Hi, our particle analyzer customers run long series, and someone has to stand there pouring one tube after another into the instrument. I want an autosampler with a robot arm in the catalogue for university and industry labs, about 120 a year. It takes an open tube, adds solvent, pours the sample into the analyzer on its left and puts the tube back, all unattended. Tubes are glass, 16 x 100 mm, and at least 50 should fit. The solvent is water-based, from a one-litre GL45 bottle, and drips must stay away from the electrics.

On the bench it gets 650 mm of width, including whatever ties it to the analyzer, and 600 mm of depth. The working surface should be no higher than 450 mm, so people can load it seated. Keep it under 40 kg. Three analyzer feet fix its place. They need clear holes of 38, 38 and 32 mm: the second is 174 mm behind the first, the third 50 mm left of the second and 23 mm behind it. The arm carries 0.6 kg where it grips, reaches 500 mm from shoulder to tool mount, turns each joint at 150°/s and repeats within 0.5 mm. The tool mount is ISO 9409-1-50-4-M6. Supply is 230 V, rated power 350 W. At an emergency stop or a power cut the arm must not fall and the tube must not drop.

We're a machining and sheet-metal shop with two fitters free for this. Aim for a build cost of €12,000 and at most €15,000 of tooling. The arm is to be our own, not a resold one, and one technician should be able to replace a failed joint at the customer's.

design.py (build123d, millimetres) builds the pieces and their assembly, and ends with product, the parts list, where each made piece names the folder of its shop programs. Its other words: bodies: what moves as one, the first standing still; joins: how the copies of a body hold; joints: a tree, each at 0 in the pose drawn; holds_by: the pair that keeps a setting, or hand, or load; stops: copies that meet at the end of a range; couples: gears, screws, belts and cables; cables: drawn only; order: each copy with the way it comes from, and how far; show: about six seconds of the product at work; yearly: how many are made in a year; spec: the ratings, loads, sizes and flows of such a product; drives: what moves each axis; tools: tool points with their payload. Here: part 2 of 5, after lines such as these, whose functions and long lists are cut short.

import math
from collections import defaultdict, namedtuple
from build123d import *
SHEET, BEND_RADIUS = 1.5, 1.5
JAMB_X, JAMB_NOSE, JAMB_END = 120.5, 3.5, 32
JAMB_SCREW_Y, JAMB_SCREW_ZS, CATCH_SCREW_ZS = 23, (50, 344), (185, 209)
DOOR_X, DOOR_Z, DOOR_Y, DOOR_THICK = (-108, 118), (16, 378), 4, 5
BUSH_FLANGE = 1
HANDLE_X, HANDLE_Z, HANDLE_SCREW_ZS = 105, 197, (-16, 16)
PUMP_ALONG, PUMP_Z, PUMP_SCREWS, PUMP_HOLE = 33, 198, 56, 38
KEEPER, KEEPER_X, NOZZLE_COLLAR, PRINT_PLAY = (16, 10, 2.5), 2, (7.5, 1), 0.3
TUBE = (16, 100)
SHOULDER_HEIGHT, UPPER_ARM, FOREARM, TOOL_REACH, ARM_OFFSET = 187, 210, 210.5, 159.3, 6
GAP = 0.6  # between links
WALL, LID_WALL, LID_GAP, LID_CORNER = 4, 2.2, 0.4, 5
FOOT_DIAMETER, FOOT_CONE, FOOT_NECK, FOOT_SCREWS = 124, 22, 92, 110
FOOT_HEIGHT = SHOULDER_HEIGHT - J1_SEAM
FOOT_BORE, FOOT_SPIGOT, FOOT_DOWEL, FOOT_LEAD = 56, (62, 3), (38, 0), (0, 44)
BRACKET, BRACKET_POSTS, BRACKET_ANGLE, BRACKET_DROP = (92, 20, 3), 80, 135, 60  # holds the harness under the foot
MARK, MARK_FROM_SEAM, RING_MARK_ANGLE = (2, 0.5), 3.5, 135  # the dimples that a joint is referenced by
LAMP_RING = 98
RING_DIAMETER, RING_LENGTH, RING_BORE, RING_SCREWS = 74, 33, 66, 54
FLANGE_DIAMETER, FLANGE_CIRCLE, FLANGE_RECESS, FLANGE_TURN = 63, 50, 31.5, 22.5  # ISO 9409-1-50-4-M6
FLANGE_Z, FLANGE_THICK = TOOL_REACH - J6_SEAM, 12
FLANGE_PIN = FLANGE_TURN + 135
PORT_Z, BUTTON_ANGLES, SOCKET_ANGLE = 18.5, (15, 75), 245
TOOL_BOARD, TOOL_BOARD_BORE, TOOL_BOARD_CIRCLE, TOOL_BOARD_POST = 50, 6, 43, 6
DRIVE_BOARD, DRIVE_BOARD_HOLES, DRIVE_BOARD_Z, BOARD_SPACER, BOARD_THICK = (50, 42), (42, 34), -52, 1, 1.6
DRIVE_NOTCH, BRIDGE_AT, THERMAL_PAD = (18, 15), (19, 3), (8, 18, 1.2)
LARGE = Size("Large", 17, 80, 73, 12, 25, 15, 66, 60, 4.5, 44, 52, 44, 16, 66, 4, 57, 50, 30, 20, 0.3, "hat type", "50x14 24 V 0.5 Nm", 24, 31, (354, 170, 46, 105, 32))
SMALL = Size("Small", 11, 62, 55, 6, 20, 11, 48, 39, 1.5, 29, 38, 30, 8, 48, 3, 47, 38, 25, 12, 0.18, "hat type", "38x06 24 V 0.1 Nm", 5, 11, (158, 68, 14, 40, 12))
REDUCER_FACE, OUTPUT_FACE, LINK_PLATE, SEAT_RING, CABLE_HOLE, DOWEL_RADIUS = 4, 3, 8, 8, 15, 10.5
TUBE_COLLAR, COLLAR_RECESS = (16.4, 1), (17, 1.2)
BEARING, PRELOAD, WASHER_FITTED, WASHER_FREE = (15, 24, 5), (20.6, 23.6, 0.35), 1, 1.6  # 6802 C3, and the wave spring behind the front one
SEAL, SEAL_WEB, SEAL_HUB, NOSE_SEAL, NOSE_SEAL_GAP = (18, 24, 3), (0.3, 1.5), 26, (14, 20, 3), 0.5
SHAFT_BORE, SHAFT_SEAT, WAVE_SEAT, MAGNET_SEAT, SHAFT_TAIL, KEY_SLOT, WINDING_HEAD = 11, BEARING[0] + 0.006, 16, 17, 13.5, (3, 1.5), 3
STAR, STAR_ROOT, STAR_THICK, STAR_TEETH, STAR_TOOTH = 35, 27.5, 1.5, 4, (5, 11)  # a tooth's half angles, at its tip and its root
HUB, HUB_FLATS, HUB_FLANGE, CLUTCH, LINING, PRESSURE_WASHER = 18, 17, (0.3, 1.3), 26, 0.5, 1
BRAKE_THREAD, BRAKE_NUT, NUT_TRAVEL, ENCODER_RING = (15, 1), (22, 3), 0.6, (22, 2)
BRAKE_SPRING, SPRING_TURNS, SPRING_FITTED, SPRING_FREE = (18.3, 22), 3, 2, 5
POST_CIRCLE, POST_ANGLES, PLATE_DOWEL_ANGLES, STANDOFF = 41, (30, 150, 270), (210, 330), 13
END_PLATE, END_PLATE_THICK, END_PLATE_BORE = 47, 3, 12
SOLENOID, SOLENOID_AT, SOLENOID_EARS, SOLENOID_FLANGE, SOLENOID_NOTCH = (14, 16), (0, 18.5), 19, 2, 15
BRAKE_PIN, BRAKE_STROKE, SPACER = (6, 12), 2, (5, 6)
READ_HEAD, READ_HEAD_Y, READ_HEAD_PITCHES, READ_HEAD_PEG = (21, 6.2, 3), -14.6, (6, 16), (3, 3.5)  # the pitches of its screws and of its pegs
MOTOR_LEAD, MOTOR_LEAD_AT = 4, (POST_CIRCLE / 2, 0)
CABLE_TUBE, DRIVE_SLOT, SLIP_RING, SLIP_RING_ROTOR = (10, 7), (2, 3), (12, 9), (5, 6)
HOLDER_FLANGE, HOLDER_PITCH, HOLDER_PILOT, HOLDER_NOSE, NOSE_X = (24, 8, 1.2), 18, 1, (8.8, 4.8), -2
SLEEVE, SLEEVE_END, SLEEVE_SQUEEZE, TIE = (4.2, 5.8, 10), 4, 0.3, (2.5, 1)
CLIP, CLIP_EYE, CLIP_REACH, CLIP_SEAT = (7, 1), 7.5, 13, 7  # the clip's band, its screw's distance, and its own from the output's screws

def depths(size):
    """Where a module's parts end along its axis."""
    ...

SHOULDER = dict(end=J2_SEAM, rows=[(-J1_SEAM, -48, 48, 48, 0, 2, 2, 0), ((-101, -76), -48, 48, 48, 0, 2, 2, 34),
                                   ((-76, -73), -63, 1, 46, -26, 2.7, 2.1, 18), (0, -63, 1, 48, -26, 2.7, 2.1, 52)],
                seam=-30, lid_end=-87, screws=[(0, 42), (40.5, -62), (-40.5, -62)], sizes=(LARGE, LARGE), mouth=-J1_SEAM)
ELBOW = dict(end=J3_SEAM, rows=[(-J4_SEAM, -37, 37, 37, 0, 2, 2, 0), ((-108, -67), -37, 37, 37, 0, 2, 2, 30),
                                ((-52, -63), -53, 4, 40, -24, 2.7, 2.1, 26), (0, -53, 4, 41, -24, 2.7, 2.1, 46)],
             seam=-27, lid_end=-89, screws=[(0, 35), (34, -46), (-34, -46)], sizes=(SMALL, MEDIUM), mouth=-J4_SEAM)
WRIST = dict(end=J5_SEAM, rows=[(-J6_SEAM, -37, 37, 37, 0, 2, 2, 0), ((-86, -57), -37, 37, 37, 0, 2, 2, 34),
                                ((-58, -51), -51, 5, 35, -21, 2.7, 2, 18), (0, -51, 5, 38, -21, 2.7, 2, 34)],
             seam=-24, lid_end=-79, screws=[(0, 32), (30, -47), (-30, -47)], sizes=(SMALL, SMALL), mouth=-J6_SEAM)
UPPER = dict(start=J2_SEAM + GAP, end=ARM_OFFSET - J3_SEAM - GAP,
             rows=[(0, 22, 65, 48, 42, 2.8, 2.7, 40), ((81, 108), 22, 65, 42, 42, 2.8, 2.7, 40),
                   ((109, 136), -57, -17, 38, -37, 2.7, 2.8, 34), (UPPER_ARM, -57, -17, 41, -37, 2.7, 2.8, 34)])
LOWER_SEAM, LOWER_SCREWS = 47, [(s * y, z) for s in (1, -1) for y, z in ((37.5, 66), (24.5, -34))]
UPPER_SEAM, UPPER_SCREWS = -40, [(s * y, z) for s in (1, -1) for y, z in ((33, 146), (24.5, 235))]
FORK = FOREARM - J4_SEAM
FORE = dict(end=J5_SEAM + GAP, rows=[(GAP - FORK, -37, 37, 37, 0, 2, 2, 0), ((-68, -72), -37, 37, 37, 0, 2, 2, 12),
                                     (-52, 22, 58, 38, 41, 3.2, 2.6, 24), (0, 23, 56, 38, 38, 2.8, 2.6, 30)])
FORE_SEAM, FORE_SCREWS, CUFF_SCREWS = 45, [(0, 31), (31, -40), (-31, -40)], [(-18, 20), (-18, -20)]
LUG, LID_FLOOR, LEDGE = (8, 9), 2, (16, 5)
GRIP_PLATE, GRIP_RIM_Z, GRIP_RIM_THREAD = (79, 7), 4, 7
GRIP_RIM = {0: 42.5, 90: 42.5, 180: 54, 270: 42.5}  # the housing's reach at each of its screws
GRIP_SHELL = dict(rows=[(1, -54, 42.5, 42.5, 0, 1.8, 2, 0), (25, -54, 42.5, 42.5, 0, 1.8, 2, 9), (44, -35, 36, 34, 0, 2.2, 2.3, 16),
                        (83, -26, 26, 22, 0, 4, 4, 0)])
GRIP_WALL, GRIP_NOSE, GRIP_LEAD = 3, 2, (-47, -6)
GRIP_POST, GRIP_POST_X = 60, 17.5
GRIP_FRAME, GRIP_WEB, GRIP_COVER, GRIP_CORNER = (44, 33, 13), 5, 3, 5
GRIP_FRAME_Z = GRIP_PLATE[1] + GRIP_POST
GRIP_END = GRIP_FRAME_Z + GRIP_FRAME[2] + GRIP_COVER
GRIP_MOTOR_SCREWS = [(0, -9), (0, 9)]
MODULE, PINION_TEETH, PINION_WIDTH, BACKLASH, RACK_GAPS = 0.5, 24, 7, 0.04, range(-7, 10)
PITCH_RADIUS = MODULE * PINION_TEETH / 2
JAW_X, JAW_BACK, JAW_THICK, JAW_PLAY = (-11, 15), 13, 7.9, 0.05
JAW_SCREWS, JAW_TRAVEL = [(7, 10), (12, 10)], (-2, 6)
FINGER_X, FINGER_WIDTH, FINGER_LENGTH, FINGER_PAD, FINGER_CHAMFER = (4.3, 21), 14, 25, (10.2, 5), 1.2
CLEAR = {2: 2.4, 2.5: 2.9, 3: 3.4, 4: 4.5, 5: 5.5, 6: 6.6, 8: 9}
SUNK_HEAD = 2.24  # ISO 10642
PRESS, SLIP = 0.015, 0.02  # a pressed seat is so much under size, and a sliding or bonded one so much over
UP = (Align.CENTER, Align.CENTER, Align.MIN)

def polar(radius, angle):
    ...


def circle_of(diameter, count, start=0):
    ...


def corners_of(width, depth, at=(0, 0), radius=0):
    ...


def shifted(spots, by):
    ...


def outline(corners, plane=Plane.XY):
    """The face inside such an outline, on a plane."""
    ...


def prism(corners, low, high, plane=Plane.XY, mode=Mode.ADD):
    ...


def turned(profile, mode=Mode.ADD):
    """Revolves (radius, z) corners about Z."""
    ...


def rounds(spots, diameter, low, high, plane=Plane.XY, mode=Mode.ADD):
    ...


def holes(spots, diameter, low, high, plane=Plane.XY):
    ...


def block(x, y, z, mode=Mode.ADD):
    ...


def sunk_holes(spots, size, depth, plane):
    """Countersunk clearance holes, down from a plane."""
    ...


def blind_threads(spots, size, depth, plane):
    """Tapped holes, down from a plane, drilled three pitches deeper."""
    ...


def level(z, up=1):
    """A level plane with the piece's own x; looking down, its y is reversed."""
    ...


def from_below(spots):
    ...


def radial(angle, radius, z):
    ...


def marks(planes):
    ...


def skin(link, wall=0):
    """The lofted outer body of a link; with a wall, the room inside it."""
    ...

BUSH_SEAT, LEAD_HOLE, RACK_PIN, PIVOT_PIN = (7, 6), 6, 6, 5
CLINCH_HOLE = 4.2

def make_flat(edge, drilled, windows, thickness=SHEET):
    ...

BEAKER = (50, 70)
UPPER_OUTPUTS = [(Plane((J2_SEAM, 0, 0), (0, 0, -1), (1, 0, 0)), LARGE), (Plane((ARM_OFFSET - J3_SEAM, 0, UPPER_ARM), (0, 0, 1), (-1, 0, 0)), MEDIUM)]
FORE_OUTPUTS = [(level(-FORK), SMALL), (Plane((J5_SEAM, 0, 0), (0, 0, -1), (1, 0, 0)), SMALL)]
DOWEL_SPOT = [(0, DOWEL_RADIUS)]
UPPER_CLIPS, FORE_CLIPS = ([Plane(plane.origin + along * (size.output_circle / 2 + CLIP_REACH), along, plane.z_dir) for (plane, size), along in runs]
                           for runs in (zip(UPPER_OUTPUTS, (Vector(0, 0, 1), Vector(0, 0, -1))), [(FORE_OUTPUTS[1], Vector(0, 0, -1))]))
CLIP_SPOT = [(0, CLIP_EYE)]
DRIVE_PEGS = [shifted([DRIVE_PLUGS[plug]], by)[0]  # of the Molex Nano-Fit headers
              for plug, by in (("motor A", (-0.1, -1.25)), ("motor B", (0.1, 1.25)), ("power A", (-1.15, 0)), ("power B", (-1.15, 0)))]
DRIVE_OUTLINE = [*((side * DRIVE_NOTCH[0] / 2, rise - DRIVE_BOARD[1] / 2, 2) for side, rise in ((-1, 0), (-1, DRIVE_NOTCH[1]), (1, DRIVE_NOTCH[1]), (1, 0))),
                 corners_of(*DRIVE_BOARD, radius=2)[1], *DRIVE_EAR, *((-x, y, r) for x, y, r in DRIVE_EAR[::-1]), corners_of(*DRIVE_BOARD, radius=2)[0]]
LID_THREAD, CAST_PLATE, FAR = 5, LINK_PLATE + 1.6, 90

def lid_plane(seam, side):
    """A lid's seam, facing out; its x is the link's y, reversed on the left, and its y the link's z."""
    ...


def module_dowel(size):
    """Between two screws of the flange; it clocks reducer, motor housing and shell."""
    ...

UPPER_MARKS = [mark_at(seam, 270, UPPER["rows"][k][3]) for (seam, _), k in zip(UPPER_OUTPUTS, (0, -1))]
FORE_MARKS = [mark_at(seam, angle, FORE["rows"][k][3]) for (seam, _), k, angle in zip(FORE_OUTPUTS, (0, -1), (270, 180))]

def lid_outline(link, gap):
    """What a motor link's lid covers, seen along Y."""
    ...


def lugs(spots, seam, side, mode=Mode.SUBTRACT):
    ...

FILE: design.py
def output_seat(plane, size):
    """Pilot, cable hole, screw holes and dowel hole for a module's output, and the recess that traps its cable tube."""
    holes([(0, 0)], size.output, 0, OUTPUT_FACE, plane)
    holes([(0, 0)], COLLAR_RECESS[0], 0, OUTPUT_FACE + COLLAR_RECESS[1], plane)
    holes([(0, 0)], CABLE_HOLE, 0, LINK_PLATE + 2, plane)
    holes(circle_of(size.output_circle, size.output_screws), CLEAR[3], 0, LINK_PLATE + 2, plane)
    holes(DOWEL_SPOT, 2.1, 0, LINK_PLATE + 2, plane)


def clip_seats(planes):
    for plane in planes:
        holes(CLIP_SPOT, CLIP_SEAT, LINK_PLATE, LINK_PLATE + 2, plane)
        holes(CLIP_SPOT, 2.5, 0, LINK_PLATE, plane)


def upper_room(stock=0, wall=WALL):
    with BuildPart() as room:
        add(skin(UPPER, wall))
        for (plane, size), row in zip(UPPER_OUTPUTS, (UPPER["rows"][0], UPPER["rows"][-1])):
            holes([(0, 0)], 2 * row[3] - 1, -2, CAST_PLATE, plane)
            if not stock:
                rounds([(0, 0)], size.output_circle + 8, LINK_PLATE, LINK_PLATE + 2, plane)
        lugs(LOWER_SCREWS, LOWER_SEAM, 1)
        lugs(UPPER_SCREWS, UPPER_SEAM, -1)
    return room.part


def make_upper_arm_shell():
    with BuildPart() as shell:
        add(skin(UPPER))
        add(upper_room(), mode=Mode.SUBTRACT)
        for seam, side, screws in ((LOWER_SEAM, 1, LOWER_SCREWS), (UPPER_SEAM, -1, UPPER_SCREWS)):
            prism(corners_of(2 * FAR, 3 * UPPER_ARM), 0, FAR, lid_plane(seam, side), Mode.SUBTRACT)
            blind_threads(screws, 2, LID_THREAD, lid_plane(seam, side))
        for plane, size in UPPER_OUTPUTS:
            output_seat(plane, size)
        clip_seats(UPPER_CLIPS)
        marks(UPPER_MARKS)
    return shell.part


CUFF_X, CUFF_Z = 19, LINK_PLATE - FORK


def fore_room(stock=0, wall=WALL):
    with BuildPart() as room:
        add(skin(FORE, wall))
        block((-FAR, FAR), (-FAR, FAR), (-FAR, CAST_PLATE - FORK), Mode.SUBTRACT)
        plane, size = FORE_OUTPUTS[1]
        holes([(0, 0)], 2 * FORE["rows"][-1][3] - 1, -2, CAST_PLATE, plane)
        if not stock:
            rounds([(0, 0)], size.output_circle + 8, LINK_PLATE, LINK_PLATE + 2, plane)
        lugs(FORE_SCREWS, FORE_SEAM, 1)
    return room.part


def make_forearm_shell():
    with BuildPart() as shell:
        add(skin(FORE))
        add(fore_room(), mode=Mode.SUBTRACT)
        block((FORE_SEAM, FAR), (-FAR, FAR), (-FAR, FAR), Mode.SUBTRACT)
        block((-FAR, CUFF_X), (-FAR, FAR), (CUFF_Z, -40), Mode.SUBTRACT)
        blind_threads(FORE_SCREWS, 2, LID_THREAD, lid_plane(FORE_SEAM, 1))
        holes(CUFF_SCREWS, 2, -FORK, CUFF_Z)
        for plane, size in FORE_OUTPUTS:
            output_seat(plane, size)
        clip_seats(FORE_CLIPS)
        marks(FORE_MARKS)
    return shell.part


def make_lid(link, cover, plane, screws):
    """The part of a link's skin inside cover (an outline seen along Y), hollowed, with a post for each screw."""
    with BuildPart() as room:
        add(skin(link, LID_WALL))
        holes(screws, 7.6, -3, FAR, plane)
    with BuildPart() as lid:
        add(skin(link))
        add(room.part, mode=Mode.SUBTRACT)
        prism(cover, -FAR, FAR, Plane.XZ, Mode.INTERSECT)
        rounds(screws, 5.6, 0, 1, plane)
        holes(screws, CLEAR[2], 0, FAR, plane)
        holes(screws, 4.4, LID_FLOOR, FAR, plane)
    return lid.part


def make_motor_lid(link):
    return make_lid(link, lid_outline(link, LID_GAP), lid_plane(link["seam"], -1), link["screws"])


def make_side_lid(link, seam, side, screws):
    return make_lid(link, corners_of(FAR, 3 * UPPER_ARM, (seam + side * (LID_GAP + FAR / 2), 0)), lid_plane(seam, side), screws)


def make_shoulder_lid():
    return make_motor_lid(SHOULDER)


def make_elbow_lid():
    return make_motor_lid(ELBOW)


def make_wrist_lid():
    return make_motor_lid(WRIST)


def make_upper_arm_lower_lid():
    return make_side_lid(UPPER, LOWER_SEAM, 1, LOWER_SCREWS)


def make_upper_arm_upper_lid():
    return make_side_lid(UPPER, UPPER_SEAM, -1, UPPER_SCREWS)


def make_forearm_lid():
    return make_side_lid(FORE, FORE_SEAM, 1, FORE_SCREWS)


def make_forearm_cuff_lid():
    x, z = CUFF_X - LID_GAP, CUFF_Z + LID_GAP
    return make_lid(FORE, [(x, z), (x, 0), (-FAR, 0), (-FAR, z)], level(CUFF_Z), CUFF_SCREWS)


# ================================================================ arm: foot and tool ring
FOOT_SEAT, STRIP_SEAT = FOOT_HEIGHT - OUTPUT_FACE, FOOT_NECK - 3
FOOT_SEAL = 97  # bore of the O-ring that keeps spills on the deck; it lies between the screws and the lead's hole
FOOT_GROOVE = [(FOOT_SEAL / 2, 0), (FOOT_SEAL / 2, 0.8), (FOOT_SEAL / 2 + 1.3, 0.8), (FOOT_SEAL / 2 + 1.3, 0)]
FOOT_PROFILE = [(FOOT_BORE / 2, -FOOT_SPIGOT[1], -0.5), (FOOT_SPIGOT[0] / 2 - SLIP, -FOOT_SPIGOT[1], -0.8), (FOOT_SPIGOT[0] / 2 - SLIP, 0),
                *FOOT_GROOVE, (FOOT_DIAMETER / 2, 0, -0.5), (FOOT_DIAMETER / 2, 4), (50, FOOT_CONE), (STRIP_SEAT / 2, FOOT_CONE),
                (STRIP_SEAT / 2, FOOT_HEIGHT - GAP, -0.5), (LARGE.output / 2, FOOT_HEIGHT - GAP, -0.5), (LARGE.output / 2, FOOT_SEAT),
                (COLLAR_RECESS[0] / 2, FOOT_SEAT), (COLLAR_RECESS[0] / 2, FOOT_SEAT - COLLAR_RECESS[1]), (CABLE_HOLE / 2, FOOT_SEAT - COLLAR_RECESS[1]),
                (CABLE_HOLE / 2, FOOT_HEIGHT - LINK_PLATE, -0.5), (FOOT_BORE / 2, FOOT_HEIGHT - LINK_PLATE)]
FOOT_SCREW_Z, FOOT_RECESS = 7, 11
LAMP_RING_PROFILE = [(FOOT_NECK / 2, 0), (LAMP_RING / 2, 0), (LAMP_RING / 2, FOOT_HEIGHT - GAP - FOOT_CONE, -0.5), (FOOT_NECK / 2, FOOT_HEIGHT - GAP - FOOT_CONE)]
FOOT_MARKS = [Plane((0, 52, FOOT_CONE - 3), (1, 0, 0), (0, 3, 2))]  # at the back


def make_arm_foot():
    with BuildPart() as foot:
        turned(FOOT_PROFILE)
        holes(circle_of(FOOT_SCREWS, 4, 45), CLEAR[6], 0, FOOT_HEIGHT)
        holes(circle_of(FOOT_SCREWS, 4, 45), FOOT_RECESS, FOOT_SCREW_Z, FOOT_HEIGHT)
        holes(circle_of(LARGE.output_circle, LARGE.output_screws), CLEAR[3], 0, FOOT_SEAT)
        holes(DOWEL_SPOT, 2.1, 0, FOOT_SEAT)
        holes([FOOT_LEAD], 4, 0, FOOT_HEIGHT)
        holes([FOOT_DOWEL], RACK_PIN + SLIP, 0, FOOT_HEIGHT)
        marks(FOOT_MARKS)
    return foot.part


def make_lamp_ring():
    with BuildPart() as ring:
        turned(LAMP_RING_PROFILE)
    return ring.part


HUB_PROFILE = [(CABLE_HOLE / 2, OUTPUT_FACE + COLLAR_RECESS[1]), (COLLAR_RECESS[0] / 2, OUTPUT_FACE + COLLAR_RECESS[1]), (COLLAR_RECESS[0] / 2, OUTPUT_FACE),
               (SMALL.output / 2, OUTPUT_FACE), (SMALL.output / 2, GAP, -0.5), (RING_BORE / 2 - 0.02, GAP),
               (RING_BORE / 2 - 0.02, LINK_PLATE, -0.5), (CABLE_HOLE / 2, LINK_PLATE, -0.5)]
RING_PROFILE = [(RING_BORE / 2, GAP, -0.5), (RING_DIAMETER / 2, GAP, -0.5), (RING_DIAMETER / 2, RING_LENGTH, -0.8), (FLANGE_DIAMETER / 2, RING_LENGTH),
                (FLANGE_DIAMETER / 2, FLANGE_Z, -0.5), (FLANGE_RECESS / 2, FLANGE_Z, -0.5), (FLANGE_RECESS / 2, FLANGE_Z - 6), (6, FLANGE_Z - 6),
                (6, FLANGE_Z - FLANGE_THICK), (30, FLANGE_Z - FLANGE_THICK), (30, LINK_PLATE), (RING_BORE / 2, LINK_PLATE)]
RING_SCREW_SPOTS, RING_SCREW_Z = circle_of(RING_SCREWS, 4, 45), RING_LENGTH
FLANGE_SCREWS, FLANGE_PIN_SPOT = circle_of(FLANGE_CIRCLE, 4, FLANGE_TURN), [polar(FLANGE_CIRCLE / 2, FLANGE_PIN)]
TOOL_BOARD_SCREWS = circle_of(TOOL_BOARD_CIRCLE, 3, 45)
HUB_DOWEL = [polar(RING_SCREWS / 2, 180)]
RING_MARKS = [radial(RING_MARK_ANGLE, RING_DIAMETER / 2, MARK_FROM_SEAM)]
RING_PORTS = [*((angle, 12) for angle in BUTTON_ANGLES), (SOCKET_ANGLE, 8)]  # M12x1 and M8x1


def make_tool_hub():
    with BuildPart() as hub:
        turned(HUB_PROFILE)
        holes(circle_of(SMALL.output_circle, SMALL.output_screws), CLEAR[3], 0, LINK_PLATE)
        holes(DOWEL_SPOT, 2.1, 0, LINK_PLATE)
        holes(RING_SCREW_SPOTS, 3, 0, LINK_PLATE)
        holes(HUB_DOWEL, 3 - PRESS, 0, LINK_PLATE)
        holes(TOOL_BOARD_SCREWS, 2.5, 0, LINK_PLATE)
    return hub.part


def make_tool_flange():
    with BuildPart() as flange:
        turned(RING_PROFILE)
        holes(FLANGE_SCREWS, 6, FLANGE_Z - FLANGE_THICK, FLANGE_Z)
        holes(FLANGE_PIN_SPOT, 6 - PRESS, FLANGE_Z - FLANGE_THICK, FLANGE_Z)
        holes(RING_SCREW_SPOTS, CLEAR[3], FLANGE_Z - FLANGE_THICK, FLANGE_Z)
        holes(RING_SCREW_SPOTS, 6, RING_SCREW_Z, FLANGE_Z)
        holes(HUB_DOWEL, 3 + SLIP, FLANGE_Z - FLANGE_THICK, FLANGE_Z)
        marks(RING_MARKS)
        for angle, diameter in RING_PORTS:
            holes([(0, 0)], diameter, -10, 0, radial(angle, RING_DIAMETER / 2, PORT_Z))
    return flange.part


def make_drive_board():
    """All its plugs face the lid; the first module's leads come up through the notch. Its ears lie on both sides of the second module."""
    return make_flat(DRIVE_OUTLINE, {2.7: corners_of(*DRIVE_BOARD_HOLES), 1.3: DRIVE_PEGS}, [], BOARD_THICK)


def make_thermal_pad():
    """Drawn free. It is squeezed between a motor bridge's vias and the shell's ledge, and so takes the bridge's 5 W into the casting."""
    return make_flat(corners_of(*THERMAL_PAD[:2]), {}, [], THERMAL_PAD[2])


def make_tool_board():
    with BuildPart() as board:
        Cylinder(TOOL_BOARD / 2, BOARD_THICK, align=UP)
        holes([(0, 0)], TOOL_BOARD_BORE, 0, BOARD_THICK)
        holes(TOOL_BOARD_SCREWS, 2.7, 0, BOARD_THICK)
    return board.part


# ================================================================ joint modules
POST_SPOTS, PLATE_DOWELS = ([polar(POST_CIRCLE / 2, angle) for angle in angles] for angles in (POST_ANGLES, PLATE_DOWEL_ANGLES))
POST_THREAD_DEPTH, PLATE_DOWEL_DEPTH, BEARING_SEAT = 5, 4, (BEARING[1] + SLIP) / 2
LEAD_SLOT = [(MOTOR_LEAD_AT[0] - MOTOR_LEAD, 0), MOTOR_LEAD_AT]
SOLENOID_SCREWS, HOLDER_SCREWS = shifted(circle_of(SOLENOID_EARS, 2), SOLENOID_AT), circle_of(HOLDER_PITCH, 2)
READ_HEAD_SCREWS, READ_HEAD_PEGS = (shifted(circle_of(pitch, 2), (0, READ_HEAD_Y)) for pitch in READ_HEAD_PITCHES)


def housing_profile(size):
    """From the front: seats for the circular spline, the seal plate, the stator's stack and the rear bearing."""
    d, bore, register, spline = depths(size), size.stator / 2, size.housing / 2 - 0.01, size.spline / 2
    stack, plate, (near, far) = d.stator + WINDING_HEAD, bore + 0.5, (d.gear - z for z in SEAL_WEB)
    return [(spline, d.reducer, -0.4), (size.flange / 2, d.reducer, -0.4), (size.flange / 2, d.seat, -0.4), (register, d.seat), (register, d.seat - SEAT_RING, -0.2),
            (size.body / 2, d.seat - SEAT_RING), (size.body / 2, d.back, -0.5), (10.5, d.back), (10.5, d.back + 1), (BEARING_SEAT, d.back + 1), (BEARING_SEAT, d.floor, -0.4),
            (bore - 1, d.floor), (bore - 1, stack), (bore, stack), (bore, far), (plate, far), *[(plate, near, -0.3), (spline, near)] * (spline > plate)]


def make_motor_housing(size):
    """The phase leads leave through the slot in its floor, well inside the register."""
    d = depths(size)
    with BuildPart() as housing:
        turned(housing_profile(size))
        holes(circle_of(size.circle, size.screws), CLEAR[3], d.seat, d.reducer)
        holes(module_dowel(size), 3 - PRESS, d.seat, d.reducer)
        blind_threads(from_below(POST_SPOTS + SOLENOID_SCREWS), 2.5, POST_THREAD_DEPTH, level(d.back, -1))
        holes(PLATE_DOWELS, 3 - PRESS, d.back, d.back + PLATE_DOWEL_DEPTH + 0.6)
        with BuildSketch(level(d.back)):
            SlotArc(Edge.make_line(*LEAD_SLOT), MOTOR_LEAD)
        extrude(amount=d.stator + 2 - d.back, mode=Mode.SUBTRACT)
    return housing.part


def seal_plate_profile(size):
    rim, hub, seat, (near, far) = size.stator / 2 + 0.5 - SLIP, SEAL_HUB / 2, SEAL[1] / 2, (-z for z in SEAL_WEB)
    return [(10.5, near), (rim, near), (rim, far, -0.2), (hub, far), (hub, -1 - SEAL[2]), (seat, -1 - SEAL[2], -0.3), (seat, -1), (10.5, -1)]


def make_seal_plate(size):
    """The wall between the gear's grease and the motor; z = 0 is the end of the circular spline."""
    return make_turned(seal_plate_profile(size))


def make_shaft_seal(shaft, seat, width):
    """Its open side, toward +z, faces the grease."""
    lip, outside = shaft / 2 - 0.02, seat / 2 + 0.02
    return make_turned([(lip + 0.6, 0), (outside, 0, -0.3), (outside, width, -0.3), (outside - 1, width), (outside - 1, 1), (lip + 1.1, 1), (lip + 0.7, width - 0.4), (lip, width - 0.8)])


def shaft_profile(size):
    d, seat, land, inner_land, threaded = depths(size), SHAFT_SEAT / 2, SEAL[0] / 2, NOSE_SEAL[0] / 2, BRAKE_THREAD[0] / 2 - 0.01
    front, collar, stack = d.bearing + BEARING[2], d.gear + 1, d.gear - 2 - WINDING_HEAD
    return [(SHAFT_BORE / 2, d.nose), (inner_land - 0.4, d.nose), (inner_land, d.nose - 1), (inner_land, front), (seat, front - 0.5), (seat, d.bearing),
            (WAVE_SEAT / 2, d.bearing, -0.1), (WAVE_SEAT / 2, collar), (land, collar, -0.5), (land, stack), (MAGNET_SEAT / 2, stack), (MAGNET_SEAT / 2, d.floor),
            (seat, d.floor), (seat, d.star), (threaded, d.star - 0.6), (threaded, d.ring + 0.7), (SHAFT_TAIL / 2, d.ring), (SHAFT_TAIL / 2, d.tail, -0.3), (SHAFT_BORE / 2, d.tail)]


def make_rotor_shaft(size):
    """From the nose: the inner seal's land, front bearing, wave generator, the outer seal's land, magnet ring, rear bearing, brake hub,
    the M15x1 of its nut, encoder ring. A key in the slot across its tail holds it while the nut is set, and reads the slip torque.
    From the nose to the outer seal's land its skin is induction hardened and then plunge ground; the thread and the tail stay soft."""
    tail = depths(size).tail
    with BuildPart() as shaft:
        turned(shaft_profile(size))
        prism(corners_of(2 * SHAFT_TAIL, KEY_SLOT[0]), tail, tail + KEY_SLOT[1], mode=Mode.SUBTRACT)
    return shaft.part


def tube_end(size):
    return depths(size).plate - END_PLATE_THICK / 2


def tube_profile(size):
    outer, inner, end = CABLE_TUBE[0] / 2, CABLE_TUBE[1] / 2, tube_end(size)
    collar = [(7, OUTPUT_FACE + TUBE_COLLAR[1]), (TUBE_COLLAR[0] / 2, OUTPUT_FACE + TUBE_COLLAR[1]), (TUBE_COLLAR[0] / 2, OUTPUT_FACE)]
    return [(inner, LINK_PLATE, -2), (7, LINK_PLATE), *collar, (outer, OUTPUT_FACE), (outer, end, -0.3), (inner, end)]


def make_cable_tube(size):
    """The small one has a slot across its end, which at J6 takes the slip ring's drive pin along."""
    with BuildPart() as tube:
        turned(tube_profile(size))
        if size is SMALL:
            prism(corners_of(2 * CABLE_TUBE[0], DRIVE_SLOT[0]), tube_end(size), tube_end(size) + DRIVE_SLOT[1], mode=Mode.SUBTRACT)
    return tube.part


STAR_PITCH = [(STAR_ROOT, -STAR_TOOTH[1], 1), (STAR, -STAR_TOOTH[0], 0.5), (STAR, STAR_TOOTH[0], 0.5), (STAR_ROOT, STAR_TOOTH[1], 1), (STAR_ROOT + 3, 180 / STAR_TEETH, 12)]
STAR_OUTLINE = [(*polar(diameter / 2, 360 * (k + 0.5) / STAR_TEETH + angle), radius) for k in range(STAR_TEETH) for diameter, angle, radius in STAR_PITCH]
STAR_BORE, HUB_END, HUB_FLAT = HUB + 0.2, depths(SMALL).nut + NUT_TRAVEL + 0.2 - depths(SMALL).back, depths(SMALL).star - depths(SMALL).back - 0.2
BRAKE_HUB_PROFILE = [((BEARING[0] - PRESS) / 2, 1, -0.3), (8.95, 1), (8.95, -HUB_FLANGE[0]), (CLUTCH / 2, -HUB_FLANGE[0]), (CLUTCH / 2, -HUB_FLANGE[1]),
                     (HUB / 2, -HUB_FLANGE[1]), (HUB / 2, HUB_END, -0.2), ((BEARING[0] - PRESS) / 2, HUB_END)]
WASHER_BORE, WASHER_FLATS = HUB + 0.3, HUB_FLATS + 0.2


def make_brake_hub():
    """Pressed on the shaft as far as the rear bearing, where the spring keeps it; z = 0 is the back of the housing. It ends short of the nut,
    which so is free to be set. Its flats turn the pressure washer, so that no slip reaches spring or nut."""
    with BuildPart() as hub:
        turned(BRAKE_HUB_PROFILE)
        for side in (1, -1):
            block((-HUB, HUB), sorted((side * HUB_FLATS / 2, side * HUB)), (HUB_END, HUB_FLAT), Mode.SUBTRACT)
    return hub.part


def make_brake_star():
    """The solenoid's pin drops between its teeth when the power goes: at 3000 rpm a gap takes 3.4 ms to pass, and the pin 2.9 for its stroke.
    If the rotor still turns, the star slips on its two linings (friction 0.35, radius 11.2). The nut is set to a measured 0.46, 0.27 or 0.1 N m
    by size: over twice what the loaded arm asks, and under the gear's peak."""
    return make_flat(STAR_OUTLINE, {STAR_BORE: [(0, 0)]}, [], STAR_THICK)


def make_pressure_washer():
    with BuildPart() as washer:
        with BuildSketch():
            Circle(WASHER_BORE / 2)
            Rectangle(CLUTCH, WASHER_FLATS, mode=Mode.INTERSECT)
        bore = extrude(amount=PRESSURE_WASHER, mode=Mode.PRIVATE)
        Cylinder(CLUTCH / 2, PRESSURE_WASHER, align=UP)
        add(bore, mode=Mode.SUBTRACT)
    return washer.part


def wave_ring(bore, outside, thick, low, rise, crest=0):
    """One turn of strip in three waves, the first with its crest at that angle."""
    for side in (0, 180):
        sections = []
        for angle in range(side, side + 181, 15):
            z = low + rise * (1 + math.cos(math.radians(3 * (angle - crest)))) / 2
            sections.append(outline(corners_of((outside - bore) / 2, thick, ((outside + bore) / 4, z + thick / 2)), Plane.XZ.rotated((0, 0, angle))))
        loft(sections, ruled=True)

def make_wave_spring(bore, outside, thick):
    """Drawn free; fitted, it is 0.6 lower, and presses on the front bearing with 28 N."""
    with BuildPart() as washer:
        wave_ring(bore, outside, thick, (WASHER_FITTED - WASHER_FREE) / 2, WASHER_FREE - thick)
    return washer.part


def make_brake_spring(size):
    """Three turns, crest to crest, of 20, 11 or 4 N/mm by size. Squeezed from 5 to 2 they press with 59, 34 or 13 N, and 0.3 of wear takes
    a tenth off that."""
    thick = size.washer
    rise = (SPRING_FITTED + 0.6 - thick * (SPRING_TURNS + 1) / 2) / SPRING_TURNS
    with BuildPart() as spring:
        for turn in range(SPRING_TURNS):
            wave_ring(*BRAKE_SPRING, thick, turn * (rise + thick / 2) - 0.3, rise, 60 * turn)
    return spring.part


def make_brake_nut():
    """It seats on nothing but the spring, and can go 0.6 either way; a polyamide patch in its thread keeps it where it is set."""
    with BuildPart() as nut:
        turned([(BRAKE_THREAD[0] / 2, 0), (BRAKE_NUT[0] / 2, 0), (BRAKE_NUT[0] / 2, BRAKE_NUT[1], -0.4), (BRAKE_THREAD[0] / 2, BRAKE_NUT[1])])
        with Locations((0, 0, 1)), PolarLocations(BRAKE_NUT[0] / 2, 4):
            Box(3, 3, BRAKE_NUT[1], align=UP, mode=Mode.SUBTRACT)
    return nut.part


PLATE_NOTCHES = [(90, SOLENOID_AT[1], SOLENOID_NOTCH), (0, MOTOR_LEAD_AT[0], MOTOR_LEAD + 0.4)]  # angle, radius and width
PLATE_DOWEL_HOLES = (3 + SLIP, 3.2)  # the first places the plate; the second only clocks it, and leaves room for the scatter of their distance


def make_end_plate():
    with BuildPart() as plate:
        Cylinder(END_PLATE / 2, END_PLATE_THICK, align=UP)
        for diameter, spots in ((END_PLATE_BORE, [(0, 0)]), (CLEAR[2.5], POST_SPOTS), *zip(PLATE_DOWEL_HOLES, ([spot] for spot in PLATE_DOWELS)),
                                (CLEAR[2], READ_HEAD_SCREWS), (READ_HEAD_PEG[0], READ_HEAD_PEGS), (2, HOLDER_SCREWS)):
            holes(spots, diameter, 0, END_PLATE_THICK)
        for angle, radius, width in PLATE_NOTCHES:
            turn = Plane.XY.rotated((0, 0, angle))
            holes([(radius, 0)], width, 0, END_PLATE_THICK, turn)
            prism(corners_of(END_PLATE, width, (radius + END_PLATE / 2, 0)), 0, END_PLATE_THICK, turn, Mode.SUBTRACT)
    return plate.part


def seal_bore(size):
    return size.spline + 2


def make_reducer(size):
    """Circular spline and the outer ring of the crossed roller bearing."""
    d, groove, spline, ring, cup = depths(size), seal_bore(size) / 2, size.spline / 2 - SLIP, size.output / 2 + 0.2, size.cup / 2 + 0.2
    with BuildPart() as reducer:
        turned([(ring, -0.5), (size.boss / 2, -0.5), (size.boss / 2, -REDUCER_FACE), (size.flange / 2, -REDUCER_FACE, -0.4), (size.flange / 2, d.reducer),
                (groove + 1.3, d.reducer), (groove + 1.3, d.reducer + 0.8), (groove, d.reducer + 0.8), (groove, d.reducer), (spline, d.reducer),
                (spline, d.gear, -0.3), (cup, d.gear), (cup, -8.3), (ring, -8.3)])
        holes(circle_of(size.circle, size.screws), CLEAR[3], d.reducer, 0)
        holes(module_dowel(size), 3 + SLIP, d.reducer, d.reducer + 4)
    return reducer.part


def make_reducer_output(size):
    """Flexspline and the inner ring of the crossed roller bearing. The rotor's front bearing slides in it, against a wave spring;
    beyond that, a lip seal on the shaft's nose shuts the grease's way into the hollow shaft."""
    d, rim, cup, tube, seal = depths(size), size.output / 2 - 0.01, size.cup / 2, CABLE_TUBE[0] / 2 - 0.02, NOSE_SEAL[1] / 2
    floor, pocket = d.bearing + BEARING[2] + WASHER_FITTED, d.nose + NOSE_SEAL_GAP
    with BuildPart() as output:
        turned([(tube, OUTPUT_FACE), (rim, OUTPUT_FACE, -0.4), (rim, -8), (cup, -8), (cup, d.gear + 1.2), (cup - 0.8, d.gear + 1.2), (cup - 0.8, d.bearing),
                (BEARING_SEAT, d.bearing, -0.5), (BEARING_SEAT, floor), (seal, floor, -0.3), (seal, pocket), (tube, pocket)])
        holes(circle_of(size.output_circle, size.output_screws), 3, OUTPUT_FACE - 7, OUTPUT_FACE)
        holes(DOWEL_SPOT, 2, OUTPUT_FACE - 3, OUTPUT_FACE)
    return output.part


def make_sleeve(bore, outside, low, high):
    with BuildPart() as sleeve:
        turned([(bore / 2, low), (outside / 2, low), (outside / 2, high), (bore / 2, high)])
    return sleeve.part


def make_bearing_outer_ring():
    outside, width = BEARING[1] / 2, BEARING[2]
    return make_turned([(10.55, 0), (outside, 0), (outside, width), (10.55, width), (10.55, width - 0.3), (9, width - 0.3), (9, width - 1.62), (8.55, width - 1.62),
                        (8.55, 1.62), (9, 1.62), (9, 0.3), (10.55, 0.3)])


def make_bearing_inner_ring():
    bore, width = BEARING[0] / 2, BEARING[2]
    return make_turned([(bore, 0), (8.95, 0), (8.95, 1.6), (8.5, 1.6), (8.5, width - 1.6), (8.95, width - 1.6), (8.95, width), (bore, width)])


def make_wave_generator(size):
    return make_sleeve(WAVE_SEAT - 0.03, size.cup - 2, depths(size).gear + 1, depths(size).gear + 6)


def make_stator(size):
    """A laminated stack with its winding heads; the phase leads start from the rear one."""
    low, high, bore, outside = depths(size).stator, depths(size).gear - 2, size.stator_bore / 2, size.stator / 2 - SLIP
    inner, outer, stack = bore + 1.2, outside - 1.5, (low + WINDING_HEAD, high - WINDING_HEAD)
    return make_turned([(inner, low, -0.8), (outer, low, -0.8), (outer, stack[0]), (outside, stack[0]), (outside, stack[1]), (outer, stack[1]), (outer, high, -0.8),
                        (inner, high, -0.8), (inner, stack[1]), (bore, stack[1]), (bore, stack[0]), (inner, stack[0])])


def make_rotor(size):
    return make_sleeve(MAGNET_SEAT + 0.04, size.stator_bore - 0.8, depths(size).stator + WINDING_HEAD, depths(size).gear - 2 - WINDING_HEAD)


PIN_TIP = depths(SMALL).star - depths(SMALL).back - 0.5


def make_solenoid():
    """Stands on the motor housing by two ears and their spacers; z = 0 is the back of the housing. With 14 W it pulls over 2 N at the open gap
    against a spring of 1.3 N, and it holds with 0.9 W. The star's 0.04 J at full speed strike its pin with 0.9 kN at the most."""
    face, can, bore = -SPACER[1], SOLENOID[0] / 2, BRAKE_PIN[0] / 2
    end, stop = face - SOLENOID[1], PIN_TIP - BRAKE_PIN[1]
    with BuildPart() as solenoid:
        prism(corners_of(SOLENOID_EARS + SPACER[0], SPACER[0], radius=SPACER[0] / 2 - 0.1), face - SOLENOID_FLANGE, face)
        turned([(0, face), (can, face), (can, end, -1.5), (0, end)])
        holes([(0, 0)], 2 * bore, stop, face)
        holes(circle_of(SOLENOID_EARS, 2), 2.7, face - SOLENOID_FLANGE, face)
    return solenoid.part


def make_brake_pin():
    """The solenoid's plunger, drawn pulled in, as under power. Without power the spring puts it between the teeth of the star."""
    return make_rod(BRAKE_PIN[0] - 0.05, PIN_TIP - BRAKE_PIN[1], PIN_TIP, 0.3)


def holder_flange():
    """A pilot for the 12 mm bore, and a flange for two screws; z = 0 is the plate's outer face."""
    length, width, thick = HOLDER_FLANGE
    turned([(0, -HOLDER_PILOT), ((END_PLATE_BORE - PRINT_PLAY) / 2, -HOLDER_PILOT, -0.3), ((END_PLATE_BORE - PRINT_PLAY) / 2, 0), (0, 0)])
    prism(corners_of(length, width, radius=3), 0, thick)
    holes(HOLDER_SCREWS, CLEAR[2], 0, thick)


TIE_Z = (HOLDER_FLANGE[2] + 0.1, HOLDER_FLANGE[2] + 0.1 + TIE[0])


def make_harness_holder():
    """A tie draws the sleeved harness into the cradle of its nose, so that the twist of the joint doesn't reach the plugs. A lip keeps the tie on."""
    nose, top = HOLDER_NOSE[0] / 2, HOLDER_NOSE[1]
    with BuildPart() as holder:
        turned([(0, 0), (nose, 0), (nose, TIE_Z[1] + 0.1), (nose + 0.6, TIE_Z[1] + 0.1), (nose + 0.6, top), (0, top)])
        block((NOSE_X, FAR), (-FAR, FAR), (0, top), Mode.SUBTRACT)
        holder_flange()
        holes([(0, 0)], SLEEVE[1], -HOLDER_PILOT, top)
    return holder.part


def make_harness_sleeve():
    """Stretched over the nine cores, which fill its bore."""
    return make_sleeve(*SLEEVE[:2], -SLEEVE[2] / 2, SLEEVE[2] / 2)


def make_cable_tie():
    nose, grip = HOLDER_NOSE[0] / 2, SLEEVE[1] / 2 - SLEEVE_SQUEEZE
    corner = math.degrees(math.acos(NOSE_X / nose))
    touch = corner - math.degrees(math.acos(grip / nose))
    with BuildPart() as tie:
        with BuildSketch(level(TIE_Z[0]), mode=Mode.PRIVATE) as held:
            with BuildLine():
                ThreePointArc(polar(nose, corner), (-nose, 0), polar(nose, -corner))
                ThreePointArc(polar(grip, touch), (grip, 0), polar(grip, -touch))
                for side in (1, -1):
                    Line(polar(nose, side * corner), polar(grip, side * touch))
            make_face()
        extrude(offset(held.sketch, TIE[1], mode=Mode.PRIVATE), TIE[0], dir=(0, 0, 1))
        extrude(held.sketch, TIE[0], dir=(0, 0, 1), mode=Mode.SUBTRACT)
        block((NOSE_X + 0.2, NOSE_X + 4.4), (HOLDER_FLANGE[1] / 2 + 0.2, 8), (TIE_Z[0] - 1, TIE_Z[1] + 1))
    return tie.part


CLIP_BORE = SLEEVE[1] - SLEEVE_SQUEEZE
CLIP_RISE = CLIP[1] + CLIP_BORE / 2


def make_harness_clip():
    """A P-clip, drawn shut: its screw closes the loop 0.3 under the sleeve's size."""
    width, band = CLIP
    with BuildPart() as clip:
        rounds([(0, CLIP_RISE)], 2 * CLIP_RISE, -width / 2, width / 2, Plane.YZ)
        block((-width / 2, width / 2), (0, CLIP_EYE + width / 2), (0, 2 * band))
        holes([(0, CLIP_RISE)], CLIP_BORE, -width / 2, width / 2, Plane.YZ)
        holes(CLIP_SPOT, 2.7, 0, 2 * band)
    return clip.part


BRACKET_OUTLINE, BRACKET_SCREWS = corners_of(*BRACKET[:2], radius=6), circle_of(BRACKET_POSTS, 2)


def make_harness_bracket():
    """Hangs under the arm's foot and carries the holder at the fixed end of J1's twist, 170 from the turning one."""
    return make_flat(BRACKET_OUTLINE, {END_PLATE_BORE: [(0, 0)], CLEAR[3]: BRACKET_SCREWS, 2: HOLDER_SCREWS}, [], BRACKET[2])


def make_slip_ring():
    """Screwed to the end plate of J6, whose way is too short for cores to twist in."""
    with BuildPart() as capsule:
        holder_flange()
        rounds([(0, 0)], SLIP_RING[0], 0, SLIP_RING[1])
    return capsule.part


def make_slip_ring_rotor():
    """It floats in the cable tube with 1 of room all round. Its one pin lies loose in the tube's slot, and so takes torque but no other load."""
    diameter, length = SLIP_RING_ROTOR
    with BuildPart() as rotor:
        turned([(0, -HOLDER_PILOT - 0.1), (diameter / 2, -HOLDER_PILOT - 0.1), (diameter / 2, -length, -0.5), (0, -length)])
        rounds([(0, -(END_PLATE_THICK + DRIVE_SLOT[1]) / 2)], DRIVE_SLOT[0] - 0.2, 0, CABLE_TUBE[0] / 2 - 0.5, Plane.YZ)
    return rotor.part


def make_lead_sleeve():
    """Bonded into the housing's slot; it takes the phase leads past the brake star and through the end plate."""
    return make_sleeve(3.3, MOTOR_LEAD - 0.05, -STANDOFF - END_PLATE_THICK, 2)


def make_read_head():
    """It reads the ring's rim, across the axis from the solenoid. It stands on two pegs, and its lead leaves through the first."""
    with BuildPart() as head:
        prism(corners_of(*READ_HEAD[:2], (0, READ_HEAD_Y), 1), 0, READ_HEAD[2])
        rounds(READ_HEAD_PEGS, READ_HEAD_PEG[0] - SLIP, -READ_HEAD_PEG[1], 0)
        holes(READ_HEAD_SCREWS, 2, 0, READ_HEAD[2])
    return head.part


# ================================================================ gripper
GRIP_PLATE_PROFILE = [(6, -4), (FLANGE_RECESS / 2 - 0.02, -4, -0.5), (FLANGE_RECESS / 2 - 0.02, 0), (GRIP_PLATE[0] / 2, 0, -0.4), (GRIP_PLATE[0] / 2, GRIP_PLATE[1], -0.4), (6, GRIP_PLATE[1])]
GRIP_POSTS = [(s * GRIP_POST_X, 0) for s in (1, -1)]
GRIP_CHANNEL = (PITCH_RADIUS - MODULE - JAW_PLAY, JAW_BACK + JAW_PLAY)
GRIP_OUTLINE = corners_of(*GRIP_FRAME[:2], radius=GRIP_CORNER)
PINION_ROOM, PINION_BORE, PINION_FLAT, MOTOR_PILOT, MOTOR_SCREW_Z, MOTOR_SCREW_RECESS = 14.5, 4.04, 1.52, 10, 2.5, 4.4
GRIP_SLOTS = [[(s * x, s * y) for x, y in corners_of(FINGER_PAD[0] + JAW_TRAVEL[1] - JAW_TRAVEL[0], FINGER_PAD[1] + 0.5, (FINGER_X[0] + (FINGER_PAD[0] + sum(JAW_TRAVEL)) / 2, JAW_SCREWS[0][1]))] for s in (1, -1)]


def make_gripper_plate():
    with BuildPart() as plate:
        turned(GRIP_PLATE_PROFILE)
        sunk_holes(FLANGE_SCREWS, 6, GRIP_PLATE[1], level(GRIP_PLATE[1]))
        holes(FLANGE_PIN_SPOT, 6.1, 0, GRIP_PLATE[1])
        holes(GRIP_POSTS, 3, 0, GRIP_PLATE[1])
        for angle in GRIP_RIM:
            blind_threads([(0, 0)], 2.5, GRIP_RIM_THREAD, radial(angle, GRIP_PLATE[0] / 2, GRIP_RIM_Z))
    return plate.part


def make_gripper_housing():
    top = GRIP_SHELL["rows"][0][0]
    with BuildPart() as room:
        add(skin(GRIP_SHELL, GRIP_WALL))
        block((-FAR, FAR), (-FAR, FAR), (-1, GRIP_PLATE[1]), Mode.SUBTRACT)
        block((-FAR, FAR), (-FAR, FAR), (GRIP_END - GRIP_COVER, FAR), Mode.SUBTRACT)
    with BuildPart() as housing:
        add(skin(GRIP_SHELL))
        fillet(housing.faces().sort_by(Axis.Z)[-1].edges(), GRIP_NOSE)
        add(room.part, mode=Mode.SUBTRACT)
        holes([(0, 0)], GRIP_PLATE[0] + 0.5, 0, GRIP_PLATE[1] + 1)
        prism(corners_of(GRIP_FRAME[0] + 0.8, GRIP_FRAME[1] + 0.8, radius=GRIP_CORNER), GRIP_FRAME_Z - 5, FAR, mode=Mode.SUBTRACT)
        for side in (1, -1):  # scallops that clear the neighbouring tubes
            prism([(side * 29.8, 62), (side * 24.8, GRIP_END + 1), (side * 40, GRIP_END + 1), (side * 40, 62)], -30, 30, Plane.XZ, Mode.SUBTRACT)
        holes([GRIP_LEAD], LEAD_HOLE, top, GRIP_PLATE[1] + 1)
        for angle, rim in GRIP_RIM.items():
            holes([(0, 0)], CLEAR[2.5], GRIP_PLATE[0] / 2 - rim - 1, 1, radial(angle, rim, GRIP_RIM_Z))
            holes([(0, 0)], 5, -0.4, 1, radial(angle, rim, GRIP_RIM_Z))
    return housing.part


def make_gripper_frame():
    height = GRIP_FRAME[2]
    with BuildPart() as frame:
        prism(GRIP_OUTLINE, 0, height)
        for side in (1, -1):
            block((-FAR, FAR), sorted(side * y for y in GRIP_CHANNEL), (GRIP_WEB, height), Mode.SUBTRACT)
        holes([(0, 0)], PINION_ROOM, GRIP_WEB, height)
        holes([(0, 0)], MOTOR_PILOT, 0, height)
        holes(GRIP_POSTS, CLEAR[3], 0, height)
        holes(GRIP_MOTOR_SCREWS, CLEAR[2], 0, GRIP_WEB)
        holes(GRIP_MOTOR_SCREWS, MOTOR_SCREW_RECESS, MOTOR_SCREW_Z, GRIP_WEB)
    return frame.part


def make_gripper_cover():
    """The ends of its slots stop the fingers."""
    with BuildPart() as cover:
        prism(GRIP_OUTLINE, 0, GRIP_COVER)
        for slot in GRIP_SLOTS:
            prism(slot, 0, GRIP_COVER, mode=Mode.SUBTRACT)
        sunk_holes(GRIP_POSTS, 3, GRIP_COVER, level(GRIP_COVER))
    return cover.part


def make_gripper_pinion():
    pressure = math.radians(20)
    base, root, tip = PITCH_RADIUS * math.cos(pressure), PITCH_RADIUS - 1.25 * MODULE, PITCH_RADIUS + MODULE

    def half_tooth(radius):
        angle = math.acos(min(base / radius, 1))
        return math.degrees((math.pi * MODULE / 4 - BACKLASH / 2) / PITCH_RADIUS + math.tan(pressure) - pressure - math.tan(angle) + angle)

    flank = (root, base, (base + PITCH_RADIUS) / 2, PITCH_RADIUS, PITCH_RADIUS + MODULE / 2, tip)
    with BuildPart() as pinion:
        prism([polar(r, 360 * k / PINION_TEETH + side * half_tooth(r)) for k in range(PINION_TEETH) for side in (-1, 1) for r in flank[::-side]], 0, PINION_WIDTH)
        holes([(0, 0)], PINION_BORE, 0, PINION_WIDTH)
        block((PINION_FLAT, 3), (-2, 2), (0, PINION_WIDTH))
    return pinion.part


def make_jaw_rack():
    slope, gap = math.tan(math.radians(20)), math.pi * MODULE / 4 + BACKLASH / 2
    with BuildPart() as rack:
        block(JAW_X, (PITCH_RADIUS - MODULE, JAW_BACK), (0, JAW_THICK))
        for k in RACK_GAPS:
            x = k * math.pi * MODULE
            prism([(x + side * (gap - rise * slope), PITCH_RADIUS + rise) for side, rise in ((-1, -1.1 * MODULE), (1, -1.1 * MODULE), (1, 1.25 * MODULE), (-1, 1.25 * MODULE))], 0, JAW_THICK, mode=Mode.SUBTRACT)
        holes(JAW_SCREWS, 2.5, 0, JAW_THICK)
    return rack.part


FINGER_FOOT, FINGER_SCREW_Z, FINGER_RECESS = 3.6, 2.2, 5.1


def make_finger():
    """Takes a tube from above in its upright groove, or from the side in its round notch; its screws lie sunk, clear of the glass.
    z = 0 is the face of the cover."""
    inner, outer = FINGER_X
    y = JAW_SCREWS[0][1]
    with BuildPart() as finger:
        prism([(inner, 0.3), (outer, 0.3), (outer - 0.5, 19, 6), (12.5, FINGER_LENGTH + 2, 3), (inner, 18, 1.5)], -FINGER_WIDTH / 2, FINGER_WIDTH / 2, Plane.XZ)
        chamfer([edge for face in finger.faces().filter_by(Axis.Y) for edge in face.edges() if edge.center().Z > 1], FINGER_CHAMFER)
        block((inner, inner + FINGER_PAD[0] + 2), (0, y + 3.5), (0.3, FINGER_FOOT))
        block((inner, inner + FINGER_PAD[0]), (y - FINGER_PAD[1] / 2, y + FINGER_PAD[1] / 2), (-GRIP_COVER - JAW_PLAY, 1))
        holes([(-0.8, 10.5)], TUBE[0], -FINGER_WIDTH / 2, FINGER_WIDTH / 2, Plane.XZ)
        holes([(-2, 0)], TUBE[0], FINGER_FOOT, 30)
        holes(JAW_SCREWS, 2.7, -GRIP_COVER - 1, FINGER_FOOT)
        holes(JAW_SCREWS[1:], FINGER_RECESS, FINGER_SCREW_Z, FINGER_FOOT)
        block((inner, JAW_SCREWS[1][0]), (y - FINGER_RECESS / 2, y + FINGER_RECESS / 2), (FINGER_SCREW_Z, FINGER_FOOT), Mode.SUBTRACT)
    return finger.part


def make_gripper_motor():
    with BuildPart() as motor:
        turned([(0, -52), (11, -52, -1), (11, 0), (MOTOR_PILOT / 2 - 0.02, 0), (MOTOR_PILOT / 2 - 0.02, 2), (2.1, 2), (2.1, -4), (0, -4)])
        holes(GRIP_MOTOR_SCREWS, 2, -4.5, 0)
    return motor.part


def make_gripper_motor_shaft():
    with BuildPart() as shaft:
        rounds([(0, 0)], 4, -4, GRIP_WEB + 0.5 + PINION_WIDTH)
        block((1.5, 3), (-2, 2), (GRIP_WEB + 0.5, FAR), Mode.SUBTRACT)
    return shaft.part


def make_rod(diameter, low, high, edge=0.2):
    with BuildPart() as rod:
        turned([(0, low), (diameter / 2, low, -edge), (diameter / 2, high, -edge), (0, high)])
    return rod.part


# ================================================================ bought parts
def hexagon(across):
    return circle_of(across / math.cos(math.pi / 6), 6)


def make_screw(kind, size, length):
    """ISO 4762 cap, ISO 7380 button, ISO 7380-2 flanged, ISO 7045 pan, ISO 10642 sunk and ISO 4026 set screws."""
    r = size / 2
    head = {"cap": {2: 3.8, 2.5: 4.5, 3: 5.5, 4: 7, 6: 10}.get(size), "button": 1.9 * size, "flanged": 13.6, "pan": 2 * size, "sunk": SUNK_HEAD * size, "set": size}[kind] / 2
    top = {"cap": size, "button": 0.55 * size, "flanged": 0.55 * size + 0.3, "pan": 0.8 * size}.get(kind, 0)
    crown = {"cap": [(r, 0), (head, 0), (head, top, -0.1 * size)],
             "button": [(r, 0), (head, 0), (head, 0.15 * top), (0.75 * head, 0.7 * top), (0.4 * head, top)],
             "flanged": [(r, 0), (head, 0), (head, 1.2), (5, 1.2), (4.2, 2.7), (2.6, top)],
             "pan": [(r, 0), (head, 0), (head, 0.45 * top), (0.6 * head, top)],
             "sunk": [(r, r - head), (head, 0)], "set": [(r, 0)]}[kind]
    with BuildPart() as screw:
        turned([(0, -length), (r, -length, -0.1 * size), *crown, (0, top)])
        prism(hexagon(0.5 * size if kind == "set" else 0.62 * size), top - 0.45 * size, top, mode=Mode.SUBTRACT)
    return screw.part


def make_nut(across, bore, height):
    with BuildPart() as nut:
        prism(hexagon(across), 0, height)
        holes([(0, 0)], bore, 0, height)
    return nut.part


def make_standoff(size, across, length, stud):
    """Hexagon, with a stud below and a tapped hole above."""
    with BuildPart() as standoff:
        prism(hexagon(across), 0, length)
        rounds([(0, 0)], size, -stud, 0)
        holes([(0, 0)], size, max(length - 4 * size, 1), length)
    return standoff.part


def make_turned(profile):
    with BuildPart() as part:
        turned(profile)
    return part.part


def make_o_ring(bore):
    with BuildPart() as ring:
        Torus(bore / 2 + 0.5, 0.5)
    return ring.part


def make_clinch_nut():
    return make_turned([(1.5, -0.9), (CLINCH_HOLE / 2, -0.9), (CLINCH_HOLE / 2, 0), (3.15, 0), (3.15, 1.5), (1.5, 1.5)])


def make_slot_nut():
    """z = 0 bears on the slot's lips; a sprung ball presses on the slot's floor and keeps it at its height."""
    with BuildPart() as nut:
        prism([(-3.9, 1.5), (-3.9, 0), (-7, 0), (-7, -2.5), (-4, -5), (4, -5), (7, -2.5), (7, 0), (3.9, 0), (3.9, 1.5)], -8, 8, Plane.XZ)
        holes([(0, 0)], 6, -5, 2)
        with Locations((0, 5.5, -4.3)):
            Sphere(2)
    return nut.part


def make_pivot_bush():
    return make_turned([(2.53, -5), (BUSH_SEAT[0] / 2 + 0.01, -5), (BUSH_SEAT[0] / 2 + 0.01, 0), (5.5, 0), (5.5, BUSH_FLANGE), (2.53, BUSH_FLANGE)])


CATCH_FACE = DOOR_Y + DOOR_THICK + SHEET


def make_magnet_catch():
    with BuildPart() as catch:
        block((JAMB_X - SHEET - 10, JAMB_X - SHEET), (CATCH_FACE + 5, JAMB_SCREW_Y + 5), (HANDLE_Z - 17, HANDLE_Z + 17))
        block((JAMB_X - SHEET - 10, JAMB_X - SHEET - 2), (CATCH_FACE, JAMB_SCREW_Y), (HANDLE_Z - 8, HANDLE_Z + 8))
        holes([(JAMB_SCREW_Y, z) for z in CATCH_SCREW_ZS], CLEAR[3], 0, JAMB_X, Plane.YZ)
    return catch.part


def make_tube():
    r, length = TUBE[0] / 2, TUBE[1]
    return make_turned([(0, 0), (r, 0, r - 1), (r, length), (r - 0.9, length), (r - 0.9, 0.9, r - 1.9), (0, 0.9)])


def make_beaker():
    """Its spout points to the left."""
    r, height, wall = BEAKER[0] / 2, BEAKER[1], 1.5
    lip = Pos(5 - r, 0, height - 13) * Rot(0, -22, 0)
    with BuildPart() as beaker:
        turned([(0, 0), (r, 0, 4), (r, height - 5, 4), (r + 3, height - 1), (r + 2, height), (0, height)])
        with Locations(lip):
            Cone(4.5, 7, 18, align=UP)
            Cone(4.5 - wall, 7 - wall, 18, align=UP, mode=Mode.SUBTRACT)
        turned([(0, wall), (r - wall, wall, 2.5), (r - wall, height - 4.5, 4), (r + 2, height), (0, height)], Mode.SUBTRACT)
        block((-FAR, FAR), (-FAR, FAR), (height, FAR), Mode.SUBTRACT)
    return beaker.part


BOTTLE_HEIGHT, CAP_HEIGHT = 225, 230
PORTS = [(-9.5, -3), (9.5, 3)]


def make_bottle():
    """One litre, with a GL45 neck."""
    return make_turned([(0, 0), (50.5, 0, 10), (50.5, 150, 30), (20, 187, 10), (20, 194), (25, 196), (25, 199), (20.5, 201), (22.5, 206), (22.5, BOTTLE_HEIGHT),
                        (16, BOTTLE_HEIGHT), (16, 187, 10), (47.5, 149, 28), (47.5, 4, 7), (0, 4)])


def make_bottle_cap():
    with BuildPart() as cap:
        turned([(22.5, 204), (27, 204), (27, 208), (26, 208), (26, CAP_HEIGHT, 2), (17, CAP_HEIGHT), (17, CAP_HEIGHT + 2), (0, CAP_HEIGHT + 2), (0, BOTTLE_HEIGHT), (22.5, BOTTLE_HEIGHT)])
        holes(circle_of(53, 32), 2.6, 209, CAP_HEIGHT)
        holes(PORTS, 8, BOTTLE_HEIGHT, CAP_HEIGHT + 2)
    return cap.part


def make_cap_port():
    with BuildPart() as port:
        turned([(2.2, -7), (4, -7), (4, 0), (7, 0), (7, 3), (9, 3), (9, 29, -1), (2.2, 29)])
        holes(circle_of(19, 12), 2.2, 8, 30)
    return port.part


PUMP_PORT_X, PUMP_PORT_Z, PUMP_PORT_TOP, PORT_THREAD = 13, 11, 42, (6.35, 0.907, 12)  # 1/4-28 UNF


def make_pump():
    """Mounting plate with its two hose stubs, and the gear motor behind the wall."""
    with BuildPart() as pump:
        prism([(-21, -22, 14), (21, -22, 14), (21, 24, 3), (-21, 24, 3)], 0, 4)
        prism(corners_of(9, PUMP_SCREWS + 9, radius=4.4), 0, 2)
        rounds([(0, 0)], 36, -58, 0)
        block((-19, 19), (21.2, 24), (0, 17))
        rounds([(s * PUMP_PORT_X, PUMP_PORT_Z) for s in (1, -1)], 9, -PUMP_PORT_TOP, -22, Plane.XZ)
        holes([(s * PUMP_PORT_X, PUMP_PORT_Z) for s in (1, -1)], PORT_THREAD[0], -PUMP_PORT_TOP, PORT_THREAD[2] + 1 - PUMP_PORT_TOP, Plane.XZ)
        holes([(0, 0)], 6.1, -6, 4)
        holes([(0, s * PUMP_SCREWS / 2) for s in (1, -1)], CLEAR[3], 0, 4)
    return pump.part


def make_pump_head():
    return make_turned([(19, 4), (21, 4), (21, 23, 3), (0, 23), (0, 21), (19, 21)])


def make_pump_rotor():
    with BuildPart() as rotor:
        rounds([(0, 0)], 6, -6, 20)
        for z in (5, 18):
            prism([(*p, 6) for p in circle_of(46, 3, 90)], z, z + 2)
        rounds(circle_of(22, 3, 90), 10, 7, 18)
    return rotor.part


def make_hose_coupling():
    r, length = PORT_THREAD[0] / 2, PORT_THREAD[2]
    return make_turned([(2.1, -length), (r, -length, -0.4), (r, 0), (5, 0), (5, 2), (6, 2), (6, 4), (5, 4), (5, 7), (6.5, 7), (6.5, 15, 4), (3.5, 20), (2.1, 20)])


def make_hose_clip():
    with BuildPart() as clip:
        prism(corners_of(14, 11, (-2, 0), 1), 0, 2)
        block((-9, -6), (-2.5, 2.5), (0, PUMP_PORT_Z))
        rounds([(-7.5, PUMP_PORT_Z)], 8.5, -3, 3, Plane.XZ)
        holes([(-7.5, PUMP_PORT_Z)], 5, -3, 3, Plane.XZ)
        holes([(0, 0)], CLEAR[3], 0, 2)
    return clip.part
